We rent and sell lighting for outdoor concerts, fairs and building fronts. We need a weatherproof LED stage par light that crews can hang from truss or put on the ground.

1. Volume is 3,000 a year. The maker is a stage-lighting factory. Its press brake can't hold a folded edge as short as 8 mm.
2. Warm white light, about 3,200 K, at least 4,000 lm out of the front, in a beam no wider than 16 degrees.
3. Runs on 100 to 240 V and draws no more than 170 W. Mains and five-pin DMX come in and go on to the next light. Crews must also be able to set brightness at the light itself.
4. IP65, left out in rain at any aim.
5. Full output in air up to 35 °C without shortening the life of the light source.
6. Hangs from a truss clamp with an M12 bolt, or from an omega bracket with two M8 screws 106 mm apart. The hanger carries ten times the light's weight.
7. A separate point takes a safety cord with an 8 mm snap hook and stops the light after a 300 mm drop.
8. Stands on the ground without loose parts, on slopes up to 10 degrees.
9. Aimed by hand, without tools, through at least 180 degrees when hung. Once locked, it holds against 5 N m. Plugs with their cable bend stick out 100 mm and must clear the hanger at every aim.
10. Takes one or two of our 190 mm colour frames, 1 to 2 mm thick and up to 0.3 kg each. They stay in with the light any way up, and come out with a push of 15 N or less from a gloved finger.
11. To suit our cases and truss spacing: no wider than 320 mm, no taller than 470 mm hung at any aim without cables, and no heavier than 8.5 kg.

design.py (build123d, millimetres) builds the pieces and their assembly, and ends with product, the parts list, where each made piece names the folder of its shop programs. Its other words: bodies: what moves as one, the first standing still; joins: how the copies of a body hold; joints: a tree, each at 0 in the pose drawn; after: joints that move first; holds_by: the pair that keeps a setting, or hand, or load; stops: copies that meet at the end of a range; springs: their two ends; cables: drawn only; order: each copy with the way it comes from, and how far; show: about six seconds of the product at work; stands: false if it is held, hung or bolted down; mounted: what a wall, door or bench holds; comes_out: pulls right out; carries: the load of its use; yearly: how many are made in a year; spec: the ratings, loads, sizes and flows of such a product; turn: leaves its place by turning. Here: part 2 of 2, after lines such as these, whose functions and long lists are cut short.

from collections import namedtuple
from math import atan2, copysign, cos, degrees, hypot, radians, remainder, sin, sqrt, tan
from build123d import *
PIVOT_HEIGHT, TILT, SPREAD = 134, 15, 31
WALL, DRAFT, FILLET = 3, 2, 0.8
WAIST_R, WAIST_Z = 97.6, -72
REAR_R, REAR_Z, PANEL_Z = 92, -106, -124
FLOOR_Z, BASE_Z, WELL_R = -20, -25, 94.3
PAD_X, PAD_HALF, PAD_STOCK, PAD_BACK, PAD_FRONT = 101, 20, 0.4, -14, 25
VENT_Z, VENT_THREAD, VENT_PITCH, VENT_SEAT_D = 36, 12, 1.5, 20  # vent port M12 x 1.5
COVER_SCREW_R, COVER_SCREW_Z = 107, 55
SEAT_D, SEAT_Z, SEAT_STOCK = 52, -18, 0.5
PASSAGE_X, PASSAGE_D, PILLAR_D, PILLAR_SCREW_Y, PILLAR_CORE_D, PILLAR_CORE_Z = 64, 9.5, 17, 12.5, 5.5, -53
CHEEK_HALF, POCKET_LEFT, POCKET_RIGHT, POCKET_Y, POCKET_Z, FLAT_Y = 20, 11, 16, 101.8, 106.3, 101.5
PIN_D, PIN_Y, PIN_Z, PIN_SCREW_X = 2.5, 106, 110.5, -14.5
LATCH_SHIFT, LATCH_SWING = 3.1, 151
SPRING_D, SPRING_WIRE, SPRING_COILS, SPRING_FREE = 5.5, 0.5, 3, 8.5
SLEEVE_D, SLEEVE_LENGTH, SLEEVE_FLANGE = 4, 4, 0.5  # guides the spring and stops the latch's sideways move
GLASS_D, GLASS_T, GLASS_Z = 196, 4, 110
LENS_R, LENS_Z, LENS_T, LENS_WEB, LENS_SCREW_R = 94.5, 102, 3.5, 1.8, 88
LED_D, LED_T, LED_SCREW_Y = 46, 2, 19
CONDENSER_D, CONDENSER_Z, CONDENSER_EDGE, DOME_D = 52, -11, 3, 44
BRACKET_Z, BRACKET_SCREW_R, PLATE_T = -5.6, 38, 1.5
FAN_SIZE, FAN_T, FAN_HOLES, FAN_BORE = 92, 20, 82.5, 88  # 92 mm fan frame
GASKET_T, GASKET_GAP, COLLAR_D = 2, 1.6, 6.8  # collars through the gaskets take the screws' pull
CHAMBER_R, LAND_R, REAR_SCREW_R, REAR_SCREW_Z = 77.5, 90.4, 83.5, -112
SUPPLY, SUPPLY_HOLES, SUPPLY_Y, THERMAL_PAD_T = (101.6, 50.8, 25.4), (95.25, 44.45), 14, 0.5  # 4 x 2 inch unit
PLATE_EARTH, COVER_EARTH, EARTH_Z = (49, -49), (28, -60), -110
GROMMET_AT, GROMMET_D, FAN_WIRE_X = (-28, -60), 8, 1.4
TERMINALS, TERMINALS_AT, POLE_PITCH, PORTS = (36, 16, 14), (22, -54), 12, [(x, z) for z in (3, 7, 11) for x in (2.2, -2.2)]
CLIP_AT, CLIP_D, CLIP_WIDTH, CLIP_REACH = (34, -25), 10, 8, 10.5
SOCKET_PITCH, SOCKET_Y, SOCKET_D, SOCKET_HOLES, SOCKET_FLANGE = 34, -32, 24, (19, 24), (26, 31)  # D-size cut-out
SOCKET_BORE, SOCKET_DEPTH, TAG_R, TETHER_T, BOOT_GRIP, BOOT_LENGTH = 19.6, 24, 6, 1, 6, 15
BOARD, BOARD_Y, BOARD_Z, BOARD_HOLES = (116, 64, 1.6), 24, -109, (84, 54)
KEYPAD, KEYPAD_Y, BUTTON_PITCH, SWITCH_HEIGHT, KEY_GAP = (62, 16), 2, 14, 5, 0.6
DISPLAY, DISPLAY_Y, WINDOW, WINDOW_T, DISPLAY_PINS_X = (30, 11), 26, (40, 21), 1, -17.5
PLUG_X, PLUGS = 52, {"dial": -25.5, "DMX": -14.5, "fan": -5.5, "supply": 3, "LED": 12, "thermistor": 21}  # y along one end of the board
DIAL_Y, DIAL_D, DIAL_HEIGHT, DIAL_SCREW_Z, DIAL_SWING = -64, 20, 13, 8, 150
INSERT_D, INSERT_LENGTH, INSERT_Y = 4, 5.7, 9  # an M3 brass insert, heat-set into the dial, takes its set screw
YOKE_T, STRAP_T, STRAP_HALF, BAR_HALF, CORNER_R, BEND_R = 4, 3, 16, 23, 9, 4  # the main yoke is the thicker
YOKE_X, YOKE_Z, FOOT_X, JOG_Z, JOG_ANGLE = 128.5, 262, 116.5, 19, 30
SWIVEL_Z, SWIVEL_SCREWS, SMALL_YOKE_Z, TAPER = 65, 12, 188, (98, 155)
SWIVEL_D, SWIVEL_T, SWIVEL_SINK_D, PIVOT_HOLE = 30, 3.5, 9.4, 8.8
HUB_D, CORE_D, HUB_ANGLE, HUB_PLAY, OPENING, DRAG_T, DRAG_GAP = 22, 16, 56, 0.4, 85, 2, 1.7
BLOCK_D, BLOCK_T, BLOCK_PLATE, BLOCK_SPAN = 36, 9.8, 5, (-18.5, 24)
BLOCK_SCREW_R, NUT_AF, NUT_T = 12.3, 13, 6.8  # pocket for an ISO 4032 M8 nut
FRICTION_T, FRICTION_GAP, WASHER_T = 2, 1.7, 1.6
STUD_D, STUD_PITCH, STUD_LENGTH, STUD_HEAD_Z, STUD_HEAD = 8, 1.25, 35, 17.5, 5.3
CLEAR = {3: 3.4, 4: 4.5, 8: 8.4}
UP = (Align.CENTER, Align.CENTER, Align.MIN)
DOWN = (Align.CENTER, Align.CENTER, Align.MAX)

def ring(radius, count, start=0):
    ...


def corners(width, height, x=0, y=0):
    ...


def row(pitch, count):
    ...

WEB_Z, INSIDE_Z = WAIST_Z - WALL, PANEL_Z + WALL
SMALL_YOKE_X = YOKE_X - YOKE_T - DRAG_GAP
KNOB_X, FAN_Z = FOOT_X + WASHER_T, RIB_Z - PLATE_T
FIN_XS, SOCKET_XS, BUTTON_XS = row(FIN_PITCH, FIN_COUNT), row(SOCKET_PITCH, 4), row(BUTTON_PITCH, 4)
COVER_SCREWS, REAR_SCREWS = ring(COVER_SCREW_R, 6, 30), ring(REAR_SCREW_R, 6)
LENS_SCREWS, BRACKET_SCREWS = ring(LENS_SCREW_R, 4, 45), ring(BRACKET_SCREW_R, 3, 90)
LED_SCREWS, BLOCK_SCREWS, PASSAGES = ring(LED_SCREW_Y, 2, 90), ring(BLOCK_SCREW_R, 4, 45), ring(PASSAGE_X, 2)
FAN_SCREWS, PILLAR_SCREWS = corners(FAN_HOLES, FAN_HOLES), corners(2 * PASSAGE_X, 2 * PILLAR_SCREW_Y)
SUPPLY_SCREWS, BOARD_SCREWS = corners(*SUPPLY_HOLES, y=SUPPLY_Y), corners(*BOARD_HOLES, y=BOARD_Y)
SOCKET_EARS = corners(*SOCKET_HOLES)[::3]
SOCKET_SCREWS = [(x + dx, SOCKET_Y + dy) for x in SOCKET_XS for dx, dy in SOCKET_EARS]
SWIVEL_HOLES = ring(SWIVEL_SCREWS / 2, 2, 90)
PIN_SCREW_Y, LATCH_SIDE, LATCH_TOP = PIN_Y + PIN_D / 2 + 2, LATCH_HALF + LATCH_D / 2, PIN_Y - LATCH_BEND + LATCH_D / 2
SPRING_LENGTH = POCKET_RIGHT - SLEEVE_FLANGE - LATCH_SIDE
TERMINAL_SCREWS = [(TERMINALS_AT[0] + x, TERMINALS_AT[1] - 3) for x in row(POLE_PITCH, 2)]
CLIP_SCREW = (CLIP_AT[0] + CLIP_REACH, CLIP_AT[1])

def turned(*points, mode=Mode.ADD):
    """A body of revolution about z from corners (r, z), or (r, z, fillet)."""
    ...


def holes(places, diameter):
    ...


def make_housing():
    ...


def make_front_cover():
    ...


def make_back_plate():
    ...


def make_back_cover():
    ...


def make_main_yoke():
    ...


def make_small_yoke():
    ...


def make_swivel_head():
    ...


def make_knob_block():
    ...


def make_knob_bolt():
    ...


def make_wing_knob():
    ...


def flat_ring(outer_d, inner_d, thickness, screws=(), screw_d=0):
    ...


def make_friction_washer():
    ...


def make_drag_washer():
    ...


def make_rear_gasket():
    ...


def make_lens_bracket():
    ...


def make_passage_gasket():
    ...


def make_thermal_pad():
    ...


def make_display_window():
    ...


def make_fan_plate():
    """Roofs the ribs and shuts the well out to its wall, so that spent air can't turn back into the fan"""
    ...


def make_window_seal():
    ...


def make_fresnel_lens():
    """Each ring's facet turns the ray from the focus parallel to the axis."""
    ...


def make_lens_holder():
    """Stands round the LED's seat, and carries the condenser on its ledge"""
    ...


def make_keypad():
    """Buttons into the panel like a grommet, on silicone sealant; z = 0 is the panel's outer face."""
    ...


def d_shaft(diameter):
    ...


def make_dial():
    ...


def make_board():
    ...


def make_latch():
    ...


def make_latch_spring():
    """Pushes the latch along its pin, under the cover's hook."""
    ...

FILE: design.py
# Bought parts
def make_screw(d, length, head_d, head_height, drive):
    """Cap and pan heads stand on z = 0; a countersunk head (height 0) hangs under it."""
    with BuildPart() as screw:
        if head_height:
            turned((0, -length), (d / 2, -length), (d / 2, 0), (head_d / 2, 0), (head_d / 2, head_height, head_height / (2 if drive == "cross" else 10)), (0, head_height))
        else:
            turned((0, -length), (d / 2, -length), (d / 2, (d - head_d) / 2), (head_d / 2, 0), (0, 0))
        with BuildSketch(Plane.XY.offset(head_height)):
            if drive == "cross":
                Rectangle(d, d / 4)
                Rectangle(d / 4, d)
            else:
                RegularPolygon(drive / 2, 6, major_radius=False)
        extrude(amount=-0.45 * d, mode=Mode.SUBTRACT)
    return screw.part


def make_nut(d, across_flats, height):
    with BuildPart() as nut:
        with BuildSketch():
            RegularPolygon(across_flats / 2, 6, major_radius=False)
            holes([(0, 0)], d)
        extrude(amount=height)
    return nut.part


def make_rod(d, length, align=UP):
    with BuildPart() as rod:
        Cylinder(d / 2, length, align=align)
    return rod.part

def make_insert():
    with BuildPart() as insert:
        Cylinder(INSERT_D / 2, INSERT_LENGTH, align=DOWN)
        Hole(1.5)
    return insert.part


def make_spring_sleeve():
    with BuildPart() as sleeve:
        Cylinder(SPRING_D / 2, SLEEVE_FLANGE, align=UP)
        Cylinder(SLEEVE_D / 2, SLEEVE_LENGTH, align=UP)
        Hole(PIN_D / 2 + 0.1)
    return sleeve.part


def make_o_ring(bore, cord):
    with BuildPart() as o_ring:
        Torus((bore + cord) / 2, cord / 2)
    return o_ring.part


def make_led():
    with BuildPart() as led:
        add(flat_ring(LED_D, 1, LED_T, LED_SCREWS, CLEAR[3]))
        Cylinder(13, LED_T + 1, align=UP)
    return led.part


def make_condenser():
    with BuildPart() as condenser:
        r, top = DOME_D / 2, CONDENSER_EDGE + DOME_D / 2
        turned((0, 0), (CONDENSER_D / 2, 0), (CONDENSER_D / 2, CONDENSER_EDGE), (r, CONDENSER_EDGE), (r, top, r - 1), (0, top))
    return condenser.part


def make_vent():
    with BuildPart() as vent:
        with BuildSketch():
            RegularPolygon(8, 6, major_radius=False, rotation=30)
        extrude(amount=6.5)
        turned((0, 0), (9, 0), (9, 5), (7.5, 6), (0, 6.5), mode=Mode.INTERSECT)
        Cylinder(VENT_THREAD / 2, 7, align=DOWN)
        Cylinder(3.5, 7, align=DOWN, mode=Mode.SUBTRACT)
    return vent.part


def make_fan_frame():
    with BuildPart() as frame:
        with BuildSketch():
            RectangleRounded(FAN_SIZE, FAN_SIZE, 5)
            holes(FAN_SCREWS, CLEAR[4])
        extrude(amount=FAN_T)
        with Locations((0, 0, FAN_T)):
            Hole(FAN_BORE / 2)
        Cylinder(17, 2.5, align=UP)
        for angle in (45, 135):
            Box(FAN_BORE + 2, 3, 2.5, align=UP, rotation=(0, 0, angle))
        Cylinder(1.5, 14, align=UP)
    return frame.part


def make_fan_rotor():
    with BuildPart() as rotor:
        with Locations((0, 0, 11)):
            Cylinder(17, 15)
            with PolarLocations(28.5, 7):
                Box(26, 19, 1.2, rotation=(38, 0, 0))
        Cylinder(1.55, 14, align=UP, mode=Mode.SUBTRACT)
    return rotor.part


def make_supply():
    with BuildPart() as supply:
        with BuildSketch():
            RectangleRounded(*SUPPLY[:2], 2)
            holes(corners(*SUPPLY_HOLES), CLEAR[3])
        extrude(amount=2)
        Box(SUPPLY[0] - 16, SUPPLY[1], SUPPLY[2], align=UP)
        Box(SUPPLY[0], SUPPLY[1] - 22, 14, align=UP)
    return supply.part


def socket_flange(thickness):
    with BuildPart() as flange:
        with BuildSketch():
            RectangleRounded(*SOCKET_FLANGE, 3.5)
            holes([(-x, y) for x, y in SOCKET_EARS], CLEAR[3])
        extrude(amount=thickness)
    return flange.part


def make_socket_gasket():
    with BuildPart() as gasket:
        add(socket_flange(1))
        Hole(SOCKET_D / 2 - 0.2)
    return gasket.part


def make_socket(poles, male):
    with BuildPart() as socket:
        add(socket_flange(2.5))
        Cylinder(SOCKET_D / 2 - 0.2, SOCKET_DEPTH, align=DOWN)
        with Locations((0, 0, 2.5)):
            Hole(SOCKET_BORE / 2, 17)
        with Locations((0, 0, -14.5)):
            if not male:
                Cylinder(7.8, 16, align=UP)
            with PolarLocations(4.5, poles, 90):
                Cylinder(0.8 if poles == 5 else 1.4, 16, align=UP, mode=Mode.ADD if male else Mode.SUBTRACT)
        with Locations((0, 0, -SOCKET_DEPTH)), PolarLocations(TAG_R, poles, 90):
            Box(1, 3, 5, align=DOWN)
    return socket.part


def make_socket_cap():
    """Plugs the socket's mouth, and hangs by its tether from the lower screw. z = 0 is the flange's face."""
    r, (x, y) = SOCKET_BORE / 2 + 0.5, (SOCKET_HOLES[0] / 2, -SOCKET_HOLES[1] / 2)
    with BuildPart() as cap:
        with BuildSketch():
            with BuildLine():
                FilletPolyline((x, y), (x, y - 8), (-3, y - 8), (-3, 1 - r), radius=5)
            trace(line_width=3)
            with Locations((x, y)):
                Circle(3.4)
            holes([(x, y)], CLEAR[3])
            holes([(0, 0)], 2 * r - 1)
        extrude(amount=TETHER_T)
        turned((0, 0), (r - 2.2, 0), (r - 2.2, -4), (r - 0.8, -4), (r, -3), (r, 0), (r + 1.2, 0), (r + 1.2, 3, 1), (0, 3))
    return cap.part


def make_socket_boot():
    """Covers a mains socket's tags; it stands on z = 0, stretched 5% round the socket's body."""
    r = SOCKET_D / 2 - 0.8
    with BuildPart() as boot:
        turned((r, 0), (r + 1.8, 0), (r + 1.8, BOOT_LENGTH, 2), (0, BOOT_LENGTH), (0, BOOT_LENGTH - 1.2), (r, BOOT_LENGTH - 1.2))
        with Locations((0, 0, BOOT_LENGTH)), PolarLocations(TAG_R, 3, 90):
            Hole(1.5)
    return boot.part


def make_terminal_block():
    with BuildPart() as block:
        Box(*TERMINALS, align=UP)
        with Locations(*[(x - TERMINALS_AT[0], y - TERMINALS_AT[1], TERMINALS[2]) for x, y in TERMINAL_SCREWS]):
            Hole(CLEAR[3] / 2)
        with Locations(*[Plane((pole + x, TERMINALS[1] / 2, z), z_dir=(0, 1, 0)) for pole in row(POLE_PITCH, 3) for x, z in PORTS]):
            Hole(1.6, 5)
    return block.part


def make_cable_clip():
    with BuildPart() as clip:
        with BuildSketch(Plane.XZ):
            Rectangle(CLIP_REACH + 4, 2, align=(Align.MAX, Align.MIN))
            with Locations((0, CLIP_D / 2 + 1)):
                Circle(CLIP_D / 2 + 1)
                Circle(CLIP_D / 2, mode=Mode.SUBTRACT)
        extrude(amount=CLIP_WIDTH / 2, both=True)
        with Locations((-CLIP_REACH, 0, 2)):
            Hole(CLEAR[3] / 2)
    return clip.part


def make_pot():
    with BuildPart() as pot:
        turned((0, -9), (8, -9), (8, 0), (4.5, 0), (4.5, 6.5), (3.03, 6.5), (3.03, -2), (0, -2))
    return pot.part


def make_pot_shaft():
    with BuildPart() as shaft:
        with Locations((0, 0, -2)):
            Cylinder(3, 9, align=UP)
        extrude(d_shaft(6), WALL + 1 + DIAL_HEIGHT - 2, dir=(0, 0, 1))
    return shaft.part


def make_display():
    with BuildPart() as display:
        with Locations((0, 0, 7)):
            Box(38, 12, 3, align=UP)
        with Locations((DISPLAY_PINS_X, 0, 0)):
            Box(2.5, 10, 7, align=UP)
    return display.part


def make_grommet():
    with BuildPart() as grommet:
        r = GROMMET_D / 2
        turned((0, -2), (r + 2, -2), (r + 2, 0), (r + 0.5, 0), (r + 0.5, WALL), (r + 1.2, WALL), (r, WALL + 2), (0, WALL + 2))
        with Locations(*ring(FAN_WIRE_X, 2)):
            Hole(0.5)
    return grommet.part


def make_earth_lug():
    with BuildPart() as lug:
        add(flat_ring(8, 4.3, 0.8))
        with Locations((0, 3, 0)):
            Box(3.5, 6, 0.8, align=(Align.CENTER, Align.MIN, Align.MIN))
        with Locations((0, 7, 0)):
            Box(3.5, 6, 3.5, align=(Align.CENTER, Align.MIN, Align.MIN))
    return lug.part


# Frames of the assembly
YOKE = Pos(0, 0, PIVOT_HEIGHT)
HEAD = YOKE * Rot(90 + TILT, 0, 0)
SMALL_YOKE = YOKE * Pos(0, 0, SWIVEL_Z) * Rot(-SPREAD, 0, 0)
FLIP, SIDES = Rot(0, 180, 0), (-1, 1)


def ahead(z, x=0, y=0):
    return HEAD * Pos(x, y, z)


def astern(z, x=0, y=0):
    return HEAD * Pos(x, y, z) * FLIP


def outward(frame, side, x, y=0, z=0):
    """z points out along the tilt axis on that side, and y along the frame's z."""
    return frame * Plane((side * x, y, z), x_dir=(0, side, 0), z_dir=(side, 0, 0)).location


if __name__ == "__main__":
    pan_3x8, pan_3x10 = make_screw(3, 8, 5.6, 2.4, "cross"), make_screw(3, 10, 5.6, 2.4, "cross")
    cap_4x16, cap_4x12 = make_screw(4, 16, 7, 4, 3), make_screw(4, 12, 7, 4, 3)
    fan_screw, earth_screw = make_screw(4, 30, 8, 3.1, "cross"), make_screw(4, 8, 8, 3.1, "cross")
    block_screw, swivel_screw = make_screw(4, 16, 8.96, 0, 2.5), make_screw(4, 12, SWIVEL_SINK_D, 0, "cross") & make_rod(8.4, 12, DOWN)
    block, knob, bolt, swivel = make_knob_block(), make_wing_knob(), make_knob_bolt(), make_swivel_head()
    nut, washer = make_nut(STUD_D, NUT_AF, NUT_T), flat_ring(16, CLEAR[8], WASHER_T)
    friction, drag = make_friction_washer(), make_drag_washer()
    socket_cap, socket_boot, terminal_screw = make_socket_cap(), make_socket_boot(), make_screw(3, 20, 5.6, 2.4, "cross")
    passage_gasket, socket_gasket = make_passage_gasket(), make_socket_gasket()

    earth_lug, earths = make_earth_lug(), (astern(WEB_Z, *PLATE_EARTH), ahead(EARTH_Z, *COVER_EARTH))
    squeeze, socket_z = (GASKET_T - GASKET_GAP) / 2, PANEL_Z - 0.8
    assembly = Compound(children=[
        YOKE * make_main_yoke(),  # Main yoke
        SMALL_YOKE * make_small_yoke(),  # Small yoke
        *[outward(YOKE, s, SMALL_YOKE_X - STRAP_T, z=SWIVEL_Z) * swivel for s in SIDES],  # Swivel head
        *[outward(YOKE, s, SMALL_YOKE_X - (DRAG_T - DRAG_GAP) / 2, z=SWIVEL_Z) * drag for s in SIDES],  # Drag washer
        *[outward(YOKE, s, YOKE_X, z=SWIVEL_Z + z) * swivel_screw for s in SIDES for _, z in SWIVEL_HOLES],  # Swivel screw
        *[outward(YOKE, s, FOOT_X) * washer for s in SIDES],  # Knob washer
        *[outward(YOKE, s, KNOB_X) * knob for s in SIDES],  # Wing knob
        *[outward(YOKE, s, KNOB_X + STUD_HEAD_Z) * bolt for s in SIDES],  # Knob bolt
        *[outward(HEAD, s, PAD_X + BLOCK_T - (FRICTION_T - FRICTION_GAP) / 2) * friction for s in SIDES],  # Friction washer
        *[outward(HEAD, s, PAD_X) * block for s in SIDES],  # Knob block
        *[outward(HEAD, s, PAD_X + 0.2) * nut for s in SIDES],  # Knob nut
        *[outward(HEAD, s, PAD_X + BLOCK_T - 0.17, *p) * block_screw for s in SIDES for p in BLOCK_SCREWS],  # Block screw
        HEAD * make_housing(),  # Housing
        outward(HEAD, -1, PAD_X, z=VENT_Z) * make_vent(),  # Vent
        ahead(SEAT_Z) * make_led(),  # LED module
        *[ahead(SEAT_Z + LED_T, *p) * pan_3x8 for p in LED_SCREWS],  # LED screw
        HEAD * make_lens_holder(),  # Lens holder
        ahead(CONDENSER_Z) * make_condenser(),  # Condenser
        ahead((CONDENSER_Z + CONDENSER_EDGE + BRACKET_Z) / 2) * make_o_ring(46, 3),  # Condenser ring
        ahead(BRACKET_Z) * make_lens_bracket(),  # Lens bracket
        *[ahead(BRACKET_Z + PLATE_T, *p) * pan_3x8 for p in BRACKET_SCREWS],  # Bracket screw
        ahead(LENS_Z) * make_fresnel_lens(),  # Fresnel lens
        *[ahead(LENS_Z + LENS_T, *p) * pan_3x10 for p in LENS_SCREWS],  # Lens screw
        ahead(GLASS_Z) * make_rod(GLASS_D, GLASS_T),  # Window
        ahead(GLASS_Z) * make_window_seal(),  # Window seal
        HEAD * make_front_cover(),  # Front cover
        *[astern(COVER_SCREW_Z, *p) * cap_4x16 for p in COVER_SCREWS],  # Cover screw
        ahead(PIN_Z, y=PIN_Y) * make_latch(),  # Latch
        outward(HEAD, 1, LATCH_SIDE, PIN_Y, PIN_Z) * make_latch_spring(),  # Latch spring
        outward(HEAD, 1, POCKET_RIGHT, PIN_Y, PIN_Z) * FLIP * make_spring_sleeve(),  # Spring sleeve
        outward(HEAD, 1, -CHEEK_HALF, PIN_Y, PIN_Z) * make_rod(PIN_D, 2 * CHEEK_HALF),  # Latch pin
        ahead(PIN_Z, PIN_SCREW_X, PIN_SCREW_Y) * Rot(-90, 0, 0) * make_rod(2, 2, DOWN),  # Pin screw
        ahead(FAN_Z) * make_fan_plate(),  # Fan plate
        astern(FAN_Z) * make_fan_frame(),  # Fan
        astern(FAN_Z) * make_fan_rotor(),  # Fan rotor
        *[astern(FAN_Z - FAN_T, *p) * fan_screw for p in FAN_SCREWS],  # Fan screw
        *[ahead(WAIST_Z - squeeze, *p) * passage_gasket for p in PASSAGES],  # Passage gasket
        HEAD * make_back_plate(),  # Back plate
        ahead(WEB_Z, *GROMMET_AT) * make_grommet(),  # Grommet
        *[astern(WEB_Z, *p) * cap_4x12 for p in PILLAR_SCREWS],  # Plate screw
        astern(WEB_Z, y=SUPPLY_Y) * make_thermal_pad(),  # Thermal pad
        astern(WEB_Z - THERMAL_PAD_T, y=SUPPLY_Y) * make_supply(),  # Power supply
        *[astern(WEB_Z - THERMAL_PAD_T - 2, *p) * pan_3x8 for p in SUPPLY_SCREWS],  # Supply screw
        astern(WEB_Z, *TERMINALS_AT) * make_terminal_block(),  # Terminal block
        *[astern(WEB_Z - TERMINALS[2], *p) * terminal_screw for p in TERMINAL_SCREWS],  # Terminal screw
        astern(WEB_Z, *CLIP_AT) * make_cable_clip(),  # Cable clip
        astern(WEB_Z - 2, *CLIP_SCREW) * pan_3x8,  # Clip screw
        *[place * earth_lug for place in earths],  # Earth lug
        *[place * Pos(0, 0, 0.8) * earth_screw for place in earths],  # Earth screw
        ahead(REAR_Z - squeeze) * make_rear_gasket(),  # Rear gasket
        HEAD * make_back_cover(),  # Back cover
        *[astern(REAR_SCREW_Z, *p) * cap_4x16 for p in REAR_SCREWS],  # Rear screw
        *[astern(PANEL_Z + 0.1, x, SOCKET_Y) * socket_gasket for x in SOCKET_XS],  # Socket gasket
        astern(socket_z, SOCKET_XS[3], SOCKET_Y) * make_socket(3, True),  # Mains inlet
        astern(socket_z, SOCKET_XS[2], SOCKET_Y) * make_socket(3, False),  # Mains outlet
        astern(socket_z, SOCKET_XS[1], SOCKET_Y) * make_socket(5, True),  # DMX in
        astern(socket_z, SOCKET_XS[0], SOCKET_Y) * make_socket(5, False),  # DMX out
        *[astern(socket_z - 2.5, x, SOCKET_Y) * socket_cap for x in SOCKET_XS],  # Socket cap
        *[astern(socket_z - 2.5 - TETHER_T * (y < SOCKET_Y), x, y) * pan_3x10 for x, y in SOCKET_SCREWS],  # Socket screw
        *[ahead(socket_z + SOCKET_DEPTH - BOOT_GRIP, x, SOCKET_Y) * socket_boot for x in SOCKET_XS[2:]],  # Socket boot
        astern(PANEL_Z, y=KEYPAD_Y) * make_keypad(),  # Keypad
        ahead(PANEL_Z, y=DISPLAY_Y) * make_display_window(),  # Display window
        astern(BOARD_Z + BOARD[2], y=BOARD_Y) * make_board(),  # Board
        astern(BOARD_Z, y=DISPLAY_Y) * make_display(),  # Display
        *[ahead(BOARD_Z + BOARD[2], *p) * pan_3x8 for p in BOARD_SCREWS],  # Board screw
        astern(INSIDE_Z, y=DIAL_Y) * make_pot(),  # Potentiometer
        astern(INSIDE_Z, y=DIAL_Y) * make_pot_shaft(),  # Potentiometer shaft
        astern(PANEL_Z, y=DIAL_Y) * make_nut(9, 11, 2),  # Potentiometer nut
        astern(PANEL_Z - 1, y=DIAL_Y) * make_dial(),  # Dial
        astern(PANEL_Z - 1 - DIAL_SCREW_Z, y=DIAL_Y + INSERT_Y) * Rot(-90, 0, 0) * make_insert(),  # Dial insert
        astern(PANEL_Z - 1 - DIAL_SCREW_Z, y=DIAL_Y + 9.5) * Rot(-90, 0, 0) * make_rod(3, 8, DOWN),  # Dial screw
    ])


def point(frame, *at):
    return [round(v, 3) for v in (frame * Pos(*at)).position]


def way(*along, frame=HEAD):
    return [round(v, 5) for v in (frame * Pos(*along)).position - frame.position]


def copies(name, *numbers):
    return [f"{name}-{n}" for n in numbers or [1]]


def every(name, count):
    return copies(name, *range(1, count + 1))


def put(names, along=None, travel=40, frame=HEAD):
    return {"put": names, "from": way(*along, frame=frame), "travel": travel} if along else {"put": names}


def lead(d, colour, *stations):
    return {"d": d, "finish": f"{colour} rubber", "through": [["head", point(HEAD, *at), way(*along)] for at, along in stations]}


def tag(socket, poles, pole, beyond=0):
    x, y = ring(TAG_R, poles, 90)[pole]
    return SOCKET_XS[socket] - x, SOCKET_Y + y, PANEL_Z + SOCKET_DEPTH + 4 + beyond


def plug(name, offset):
    return -PLUG_X, BOARD_Y + PLUGS[name] + offset, BOARD_Z + BOARD[2]


def port(pole, number):
    """Each wire has a port of its own on the terminal block."""
    x, z = PORTS[number]
    return TERMINALS_AT[0] + POLE_PITCH * (1 - pole) + x, TERMINALS_AT[1] + TERMINALS[1] / 2, WEB_Z - z


AHEAD, ASTERN, LEFT, RIGHT, ABOVE, BELOW = (0, 0, 1), (0, 0, -1), (-1, 0, 0), (1, 0, 0), (0, 1, 0), (0, -1, 0)
TERMINAL_Z, POLES = WEB_Z - 9, list(enumerate(("green", "brown", "blue")))


def through_clip(place, side):
    """The seven mains and earth leads from the back cover turn into the clip from one side."""
    dx, dz = [(0, 0), *ring(3, 6)][place]
    x, y, z = CLIP_AT[0] + dx, CLIP_AT[1] + CLIP_WIDTH / 2, WEB_Z - CLIP_D / 2 - 1 + dz
    return ((x + 11 * side, y, TERMINAL_Z - (3 if side else 7) + dz / 3), ABOVE), ((x, y + 1, z), BELOW), ((x, y - CLIP_WIDTH - 1, z), BELOW)


def to_led(name, offset, lane, d, colour):
    return lead(d, colour, (plug(name, offset), AHEAD), ((2 - PASSAGE_X, 22 + lane, WEB_Z - 15 + lane), BELOW), ((-PASSAGE_X, lane, WEB_Z), AHEAD),
                ((-PASSAGE_X, lane, FLOOR_Z), AHEAD), ((12 - PASSAGE_X, lane, FLOOR_Z + 7), RIGHT), ((-27, lane, SEAT_Z + 3), RIGHT), ((-19, lane, SEAT_Z + LED_T), RIGHT))

cables = [  # the leads to the back cover are drawn without their 120 mm of slack, and the plugs on the board are left off
    *[lead(3, colour, (tag(socket, 3, pole), AHEAD), (tag(socket, 3, pole, 5), AHEAD), *through_clip(places[pole], side), (port(pole, number), BELOW))
      for socket, side, places, number in ((3, 1, (1, 2, 6), 4), (2, -1, (3, 4, 5), 5)) for pole, colour in POLES],
    *[lead(2, colour, (port(pole, 1), ABOVE), ((45, -33, WEB_Z - 6 - 2 * pole), RIGHT), ((58 + pole, -18, TERMINAL_Z + 2 - 2 * pole), ABOVE),
           ((SUPPLY[0] / 2, SUPPLY_Y - 7 + 5 * pole, TERMINAL_Z), LEFT)) for pole, colour in POLES],
    lead(3, "green", (port(0, 0), ABOVE), ((PLATE_EARTH[0], PLATE_EARTH[1] + 13, WEB_Z - 2), BELOW)),
    lead(3, "green", ((COVER_EARTH[0], COVER_EARTH[1] + 13, EARTH_Z + 2), ABOVE), ((SOCKET_PITCH, SOCKET_Y, REAR_Z + 8), ABOVE), *through_clip(0, 0), (port(0, 2), BELOW)),
    *[lead(2, colour, ((-SUPPLY[0] / 2, SUPPLY_Y + 6 + dy, TERMINAL_Z), LEFT), (plug("supply", dy), ASTERN)) for dy, colour in ((2, "red"), (-2, "black"))],
    to_led("LED", -1.25, -2.6, 1.8, "red"), to_led("LED", 1.25, -0.6, 1.8, "black"),
    to_led("thermistor", -2, 1.2, 1.2, "white"), to_led("thermistor", 0, 2.6, 1.2, "white"),  # on pins 1 and 2 of its three-pin plug
    *[lead(1.2, colour, (plug("fan", d), AHEAD), ((-58 + d, 0, WEB_Z - 18), BELOW), ((-56 + d, -30, WEB_Z - 11), BELOW), ((GROMMET_AT[0] + d, GROMMET_AT[1], WEB_Z - 2), AHEAD),
           ((GROMMET_AT[0] + d, GROMMET_AT[1], WAIST_Z + 2), AHEAD), ((GROMMET_AT[0] + d, -FAN_SIZE / 2, FAN_Z - 8), ABOVE)) for d, colour in ((-FAN_WIRE_X, "red"), (FAN_WIRE_X, "black"))],
    *[lead(1.2, "grey", (tag(0, 5, pole), AHEAD), (tag(1, 5, pole), ASTERN)) for pole in range(3)],
    *[lead(1.2, "grey", (tag(1, 5, pole), AHEAD), ((-38, -15 - 1.3 * pole, WEB_Z - 17), LEFT), ((-56 - 1.3 * pole, -3, WEB_Z - 21), ABOVE), (plug("DMX", 2.5 * (pole - 1)), ASTERN))
      for pole in range(3)],
    *[lead(1.2, "yellow", ((-8, DIAL_Y + 1.5 * k, INSIDE_Z + 7), LEFT), ((-46, -53 + 1.5 * k, REAR_Z + 2), LEFT), ((-67 + 1.5 * k, -25, REAR_Z + 8), ABOVE), (plug("dial", 2 * k - 1), ASTERN))
      for k in (-1, 0, 1)],  # on pins 1 to 3 of its four-pin plug, the wiper in the middle
]

BLACK, STEEL = "#1c1c1e paint", "stainless steel"
made = {
    "Housing": ("aluminium A380", BLACK), "Front cover": ("aluminium A380", BLACK), "Back plate": ("aluminium A380", BLACK),
    "Back cover": ("aluminium A380", BLACK), "Knob block": ("aluminium A380", BLACK), "Swivel head": ("aluminium A380", BLACK),
    "Main yoke": ("structural steel S355", BLACK), "Small yoke": ("structural steel S355", BLACK),
    "Fan plate": ("aluminium 5052-H32", BLACK), "Lens bracket": ("aluminium 5052-H32", "aluminium"),
    "Wing knob": ("PA6-GF30", "black plastic"), "Dial": ("ASA", "black plastic"), "Lens holder": ("PPS-GF40", "black plastic"),
    "Fresnel lens": ("PC", "frosted"), "Display window": ("PC", "clear"),
    "Window seal": ("silicone", "black rubber"), "Keypad": ("silicone", "black rubber"), "Rear gasket": ("silicone", "black rubber"),
    "Passage gasket": ("silicone", "black rubber"),
    "Thermal pad": ("silicone", "grey rubber"),  # a ceramic-filled grade
    "Friction washer": ("rubber EPDM", "black rubber"), "Drag washer": ("rubber EPDM", "black rubber"),
    "Latch": ("stainless steel 304", STEEL),  # half-hard drawn wire
    "Latch spring": ("stainless spring steel 301", STEEL), "Board": ("FR4", "green plastic"),
}
standard = {  # all screws but the knob bolts and earth screws have a locking patch on their thread
    "Knob washer": "ISO7089 M8", "Knob bolt": "ISO4017 M8x35", "Block screw": "ISO10642 M4x16",
    "LED screw": "ISO7045 M3x8", "Bracket screw": "ISO7045 M3x8", "Lens screw": "ISO7045 M3x10", "Cover screw": "ISO4762 M4x16",
    "Latch pin": "ISO2338 2.5x40", "Pin screw": "ISO4026 M2x2", "Fan screw": "ISO7045 M4x30", "Plate screw": "ISO4762 M4x12",
    "Supply screw": "ISO7045 M3x8", "Earth screw": "ISO7045 M4x8", "Rear screw": "ISO4762 M4x16", "Socket screw": "ISO7045 M3x10",
    "Board screw": "ISO7045 M3x8", "Dial screw": "ISO4026 M3x8", "Terminal screw": "ISO7045 M3x20", "Clip screw": "ISO7045 M3x8",
}


def unit(name, material, finish, grams, *threads):
    return {"bought": name, "material": material, "finish": finish, "grams": grams,
            "threads": [{"male": male, "d": d, "pitch": pitch, "from": [0, 0, z0], "to": [0, 0, z1]} for male, d, pitch, z0, z1 in threads]}


FAN, POT = "axial fan 92 x 20, 12 V 2.4 W, potted IP68", "sealed potentiometer 10k, M9 bush with panel seal, 6 mm D shaft, IP67"
pieces = {
    **{name: {"folder": name.lower().replace(" ", "_"), "material": material, "finish": finish} for name, (material, finish) in made.items()},
    **{name: {"bought": size, "material": "stainless steel 304", "finish": STEEL} for name, size in standard.items()},
    "Swivel screw": unit("countersunk cross-head screw ISO 7046 M4 x 12, A2", "stainless steel 304", STEEL, 1.4, (True, 4, 0.7, -2.7, -12)),
    "Knob nut": {"bought": "ISO4032 M8", "material": "brass C360", "finish": "nickel"},
    "Dial insert": {"bought": f"INSERT M3x{INSERT_LENGTH}", "material": "brass C360", "finish": "nickel"},
    "Spring sleeve": unit("shoulder washer M2.5, 4 x 4 with a 5.5 mm flange", "PA6", "black plastic", 0.1),
    "Condenser ring": {"bought": "ORING 46x3", "material": "silicone"},
    "Vent": unit("pressure vent M12 x 1.5 with membrane and seal, IP68", "stainless steel 316", STEEL, 12, (True, VENT_THREAD, VENT_PITCH, 0, -7)),
    "LED module": unit("warm white COB LED 54 V 117 W on a copper board, with thermistor", "copper", "#ffd98a plastic", 32),
    "Condenser": unit("aspheric condenser lens 52 mm", "glass", "clear", 68),
    "Window": unit("toughened glass disc 196 x 4", "glass", "clear", 302),
    "Fan": unit(FAN, "PBT-GF30 V0", "black plastic", 85), "Fan rotor": unit(FAN, "PBT-GF30 V0", "black plastic", 40),
    "Grommet": unit("split sealing grommet for two 1.2 mm wires and an 8 mm hole", "silicone", "black rubber", 1),
    "Power supply": unit("enclosed power supply 100-240 V AC to 60 V DC 150 W with fuse", "aluminium 5052-H32", "aluminium", 260),
    "Earth lug": unit("earth ring terminal M4, serrated", "copper", "tin", 1),
    "Socket gasket": unit("gasket for a D-size socket", "silicone", "black rubber", 0.4),
    "Socket cap": unit("tethered sealing cap for a D-size socket, IP65", "silicone", "black rubber", 2),
    "Socket boot": unit("insulating boot for a D-size mains socket", "silicone", "black rubber", 2),
    "Terminal block": unit("push-in terminal block, 3 poles of 6 ports, 450 V 17.5 A", "PA6 V0", "grey plastic", 16),
    "Cable clip": unit("P-clip for a 10 mm loom", "PA6", "black plastic", 1),
    "Mains inlet": unit("locking mains inlet socket 250 V 16 A, IP65", "PA6-GF30 V0", "black plastic", 18),
    "Mains outlet": unit("locking mains outlet socket 250 V 16 A, IP65", "PA6-GF30 V0", "black plastic", 18),
    "DMX in": unit("XLR socket, 5 pins, male, IP65", "zinc", "black paint", 25), "DMX out": unit("XLR socket, 5 pins, female, IP65", "zinc", "black paint", 28),
    "Display": unit("OLED display module 0.91 inch, 5 V 0.1 W", "FR4", "black plastic", 3),
    "Potentiometer": unit(POT, "brass C360", "nickel", 9, (True, 9, 0.75, 0, 6.5)), "Potentiometer shaft": unit(POT, "stainless steel 303", STEEL, 3),
    "Potentiometer nut": unit("panel nut M9 x 0.75", "brass C360", "nickel", 0.7, (False, 9, 0.75, 0, 2)),
}

front_steps = [
    put(copies("Front cover")), {"put": copies("Latch"), "path": [way(LATCH_SHIFT, 0, 0), way(0, 40, 0)]},
    {"group": "coil", "steps": [put(copies("Latch spring")), put(copies("Spring sleeve"), RIGHT, 20)]}, put(["@coil"], ABOVE),
    put(copies("Latch pin"), LEFT, 60), put(copies("Pin screw"), ABOVE, 10),
    {"group": "pane", "steps": [put(copies("Window")), put(copies("Window seal"), AHEAD, 20)]},  # the seal is stretched over the rim
    put(["@pane"], ASTERN, 70),
]

back_steps = [
    put(copies("Back cover")), put(every("Socket gasket", 4), ASTERN),
    put(["Mains inlet-1", "Mains outlet-1", "DMX in-1", "DMX out-1"], ASTERN), put(every("Socket cap", 4), ASTERN), put(every("Socket screw", 8), ASTERN),
    put(every("Socket boot", 2), AHEAD),
    put(copies("Display window"), ASTERN), put(copies("Keypad"), ASTERN),
    put(["Potentiometer-1", "Potentiometer shaft-1"], AHEAD), put(copies("Potentiometer nut"), ASTERN),
    {"group": "dial knob", "steps": [put(copies("Dial")), put(copies("Dial insert"), ABOVE, 10)]}, put(["@dial knob"], ASTERN), put(copies("Dial screw"), ABOVE, 10),
    put(copies("Earth lug", 2), AHEAD), put(copies("Earth screw", 2), AHEAD),
    {"group": "controller", "steps": [put(copies("Board")), put(copies("Display"), ASTERN)]}, put(["@controller"], AHEAD), put(every("Board screw", 4), AHEAD),
]
yoke_steps = [
    put(copies("Small yoke")),
    *[step for n, s in enumerate(SIDES, 1) for step in (put(copies("Swivel head", n), (-s, 0, 0), 20), put(copies("Drag washer", n), (s, 0, 0), 10))],
    put(copies("Main yoke"), (0, -1, 0), 120, YOKE), put(copies("Swivel screw", 1, 2), LEFT), put(copies("Swivel screw", 3, 4), RIGHT),
]
order = [
    put(copies("Housing")), put(copies("LED module"), AHEAD, 140), put(every("LED screw", 2), AHEAD, 140),  # the LED lies on thermal grease
    *[put(copies(name), AHEAD, 140) for name in ("Lens holder", "Condenser", "Condenser ring", "Lens bracket")],
    put(every("Bracket screw", 3), AHEAD, 140), put(copies("Fresnel lens"), AHEAD), put(every("Lens screw", 4), AHEAD),
    {"group": "front", "steps": front_steps}, put(["@front"], AHEAD, 70), put(every("Cover screw", 6), ASTERN, 150),
    put(copies("Fan plate"), ASTERN, 60), put(["Fan-1", "Fan rotor-1"], ASTERN, 60), put(every("Fan screw", 4), ASTERN, 60),
    put(every("Passage gasket", 2), ASTERN),
    {"group": "plate", "steps": [put(copies("Back plate")), put(copies("Grommet"), ASTERN, 50)]}, put(["@plate"], ASTERN), put(every("Plate screw", 4), ASTERN, 60),
    put(copies("Thermal pad"), ASTERN), put(copies("Power supply"), ASTERN), put(every("Supply screw", 4), ASTERN, 60),
    put(["Terminal block-1", "Cable clip-1"], ASTERN), put([*every("Terminal screw", 2), "Clip screw-1"], ASTERN, 60),
    put(copies("Earth lug"), ASTERN), put(copies("Earth screw"), ASTERN, 60), put(copies("Rear gasket"), ASTERN),
    {"group": "back", "steps": back_steps}, put(["@back"], ASTERN), put(every("Rear screw", 6), ASTERN), put(copies("Vent"), LEFT),
    *[step for n, s in enumerate(SIDES, 1) for step in (
        {"group": f"block {n}", "steps": [put(copies("Knob block", n)), put(copies("Knob nut", n), (-s, 0, 0), 15)]}, put([f"@block {n}"], (s, 0, 0)),
        put(copies("Block screw", *range(4 * n - 3, 4 * n + 1)), (s, 0, 0)), put(copies("Friction washer", n), (s, 0, 0)))],
    {"group": "yokes", "steps": yoke_steps}, put(["@yokes"], (0, 0, 1), 200, YOKE),
    *[step for n, s in enumerate(SIDES, 1) for step in (
        put(copies("Knob washer", n), (s, 0, 0)),
        {"group": f"knob {n}", "steps": [put(copies("Knob bolt", n)), put(copies("Wing knob", n), (s, 0, 0))]}, put([f"@knob {n}"], (s, 0, 0)))],
]

bodies = {
    "yoke": ["Main yoke-1", *every("Swivel head", 2), *every("Drag washer", 2), *every("Swivel screw", 4), *every("Knob washer", 2)],
    "small yoke": ["Small yoke-1"], "latch": ["Latch-1"], "dial": ["Dial-1", "Dial insert-1", "Dial screw-1", "Potentiometer shaft-1"], "rotor": ["Fan rotor-1"],
    "left knob": ["Wing knob-1", "Knob bolt-1"], "right knob": ["Wing knob-2", "Knob bolt-2"],
}


def placed(steps):
    return [name for step in steps for name in (placed(step["steps"]) if "group" in step else step["put"]) if name[0] != "@"]


bodies["head"] = [name for name in placed(order) if name not in sum(bodies.values(), [])]

product = {
    "name": "Outdoor LED PAR wash light",
    "yearly": 3000,
    "pieces": pieces,
    "bodies": bodies,
    "joins": [["Wing knob-1", "Knob bolt-1", "overmould"], ["Wing knob-2", "Knob bolt-2", "overmould"],
              ["Display window-1", "Back cover-1", "glue"], ["Display-1", "Board-1", "solder"],
              ["Keypad-1", "Back cover-1", "glue"], ["Dial insert-1", "Dial-1", "press"],
              *[[cap, f"{socket}-1", "press"] for cap, socket in zip(every("Socket cap", 4), ("DMX out", "DMX in", "Mains outlet", "Mains inlet"))],
              ["Socket boot-1", "Mains outlet-1", "press"], ["Socket boot-2", "Mains inlet-1", "press"],
              ["Grommet-1", "Back plate-1", "snap"]],  # soft, and buttoned into its hole
    "joints": [
        {"name": "tilt", "type": "hinge", "on": "yoke", "moves": "head", "at": point(YOKE, 0, 0, 0), "axis": [1, 0, 0],
         "after": {"left lock": 180, "right lock": 180}, "holds_by": ["Friction washer-1", "Main yoke-1"]},
        *[{"name": f"{name} lock", "type": "screw", "on": "head", "moves": f"{name} knob", "at": point(YOKE, s * KNOB_X, 0, 0), "axis": [s, 0, 0],
           "pitch": STUD_PITCH, "range": [0, 2160], "comes_out": True} for name, s in zip(("left", "right"), SIDES)],
        {"name": "spread", "type": "hinge", "on": "yoke", "moves": "small yoke", "at": point(SMALL_YOKE, 0, 0, 0), "axis": [-1, 0, 0],
         "range": [-SPREAD, OPENING - SPREAD], "holds_by": ["Drag washer-1", "Small yoke-1"]},
        {"name": "latch", "type": "turn-slide", "on": "head", "moves": "latch", "at": point(HEAD, 0, PIN_Y, PIN_Z), "axis": [1, 0, 0],
         "range": {"slide": [0, LATCH_SHIFT], "turn": [-LATCH_SWING, 0]}, "after": {"latch.slide": LATCH_SHIFT}, "holds_by": ["Latch-1", "Front cover-1"]},
        {"name": "dial", "type": "hinge", "on": "head", "moves": "dial", "at": point(HEAD, 0, DIAL_Y, PANEL_Z), "axis": way(*ASTERN),
         "range": [-DIAL_SWING, DIAL_SWING], "holds_by": ["Potentiometer shaft-1", "Potentiometer-1"]},
        {"name": "fan", "type": "hinge", "on": "head", "moves": "rotor", "at": point(HEAD, 0, 0, FAN_Z), "axis": way(*ASTERN)},
    ],
    "stops": [{"joint": "spread", "at": -SPREAD, "between": ["Small yoke-1", "Main yoke-1"]},
              {"joint": "spread", "at": OPENING - SPREAD, "between": ["Small yoke-1", "Swivel head-1"]},
              {"joint": "latch.slide", "at": 0, "between": ["Latch-1", "Front cover-1"]},
              {"joint": "latch.slide", "at": LATCH_SHIFT, "between": ["Latch-1", "Spring sleeve-1"]},
              {"joint": "latch.turn", "at": 0, "between": ["Latch-1", "Front cover-1"]}],
    "springs": [{"copy": "Latch spring-1", "from": ["latch", point(HEAD, LATCH_SIDE, PIN_Y, PIN_Z)], "to": ["head", point(HEAD, LATCH_SIDE + SPRING_LENGTH, PIN_Y, PIN_Z)]}],
    "cables": cables,
    "order": order,
    "show": [{"move": {"latch.slide": LATCH_SHIFT}, "seconds": 0.2}, {"move": {"latch.turn": -125}, "seconds": 0.5},
             {"move": {"latch.turn": 0}, "seconds": 0.4}, {"move": {"latch.slide": 0}, "seconds": 0.2},
             {"move": {"left lock": 180, "right lock": 180}, "seconds": 0.6}, {"light": True, "seconds": 0.4},
             {"move": {"tilt": 45, "dial": 120, "fan": 1440}, "seconds": 1.2}, {"move": {"tilt": -35, "spread": OPENING - SPREAD, "fan": 3600}, "seconds": 1.6},
             {"move": {"tilt": 0, "spread": 0, "fan": 5040}, "seconds": 1}, {"move": {"left lock": 0, "right lock": 0}, "seconds": 0.6}],
    "stands": False,  # hung as drawn; turned over, it also stands on both yokes opened to their stop
    "mounted": ["Main yoke-1"],
    "carries": [{"on": ["Housing-1"], "newtons": 730}],  # ten times its own weight, the proof load of a stage light's hanger
    "spec": {"size": [290, None, 402], "grams": 7400, "volts": 230, "watts": 125, "ip": 65,
             "loads": [{"joint": "tilt", "newton_metres": 5}]},
}
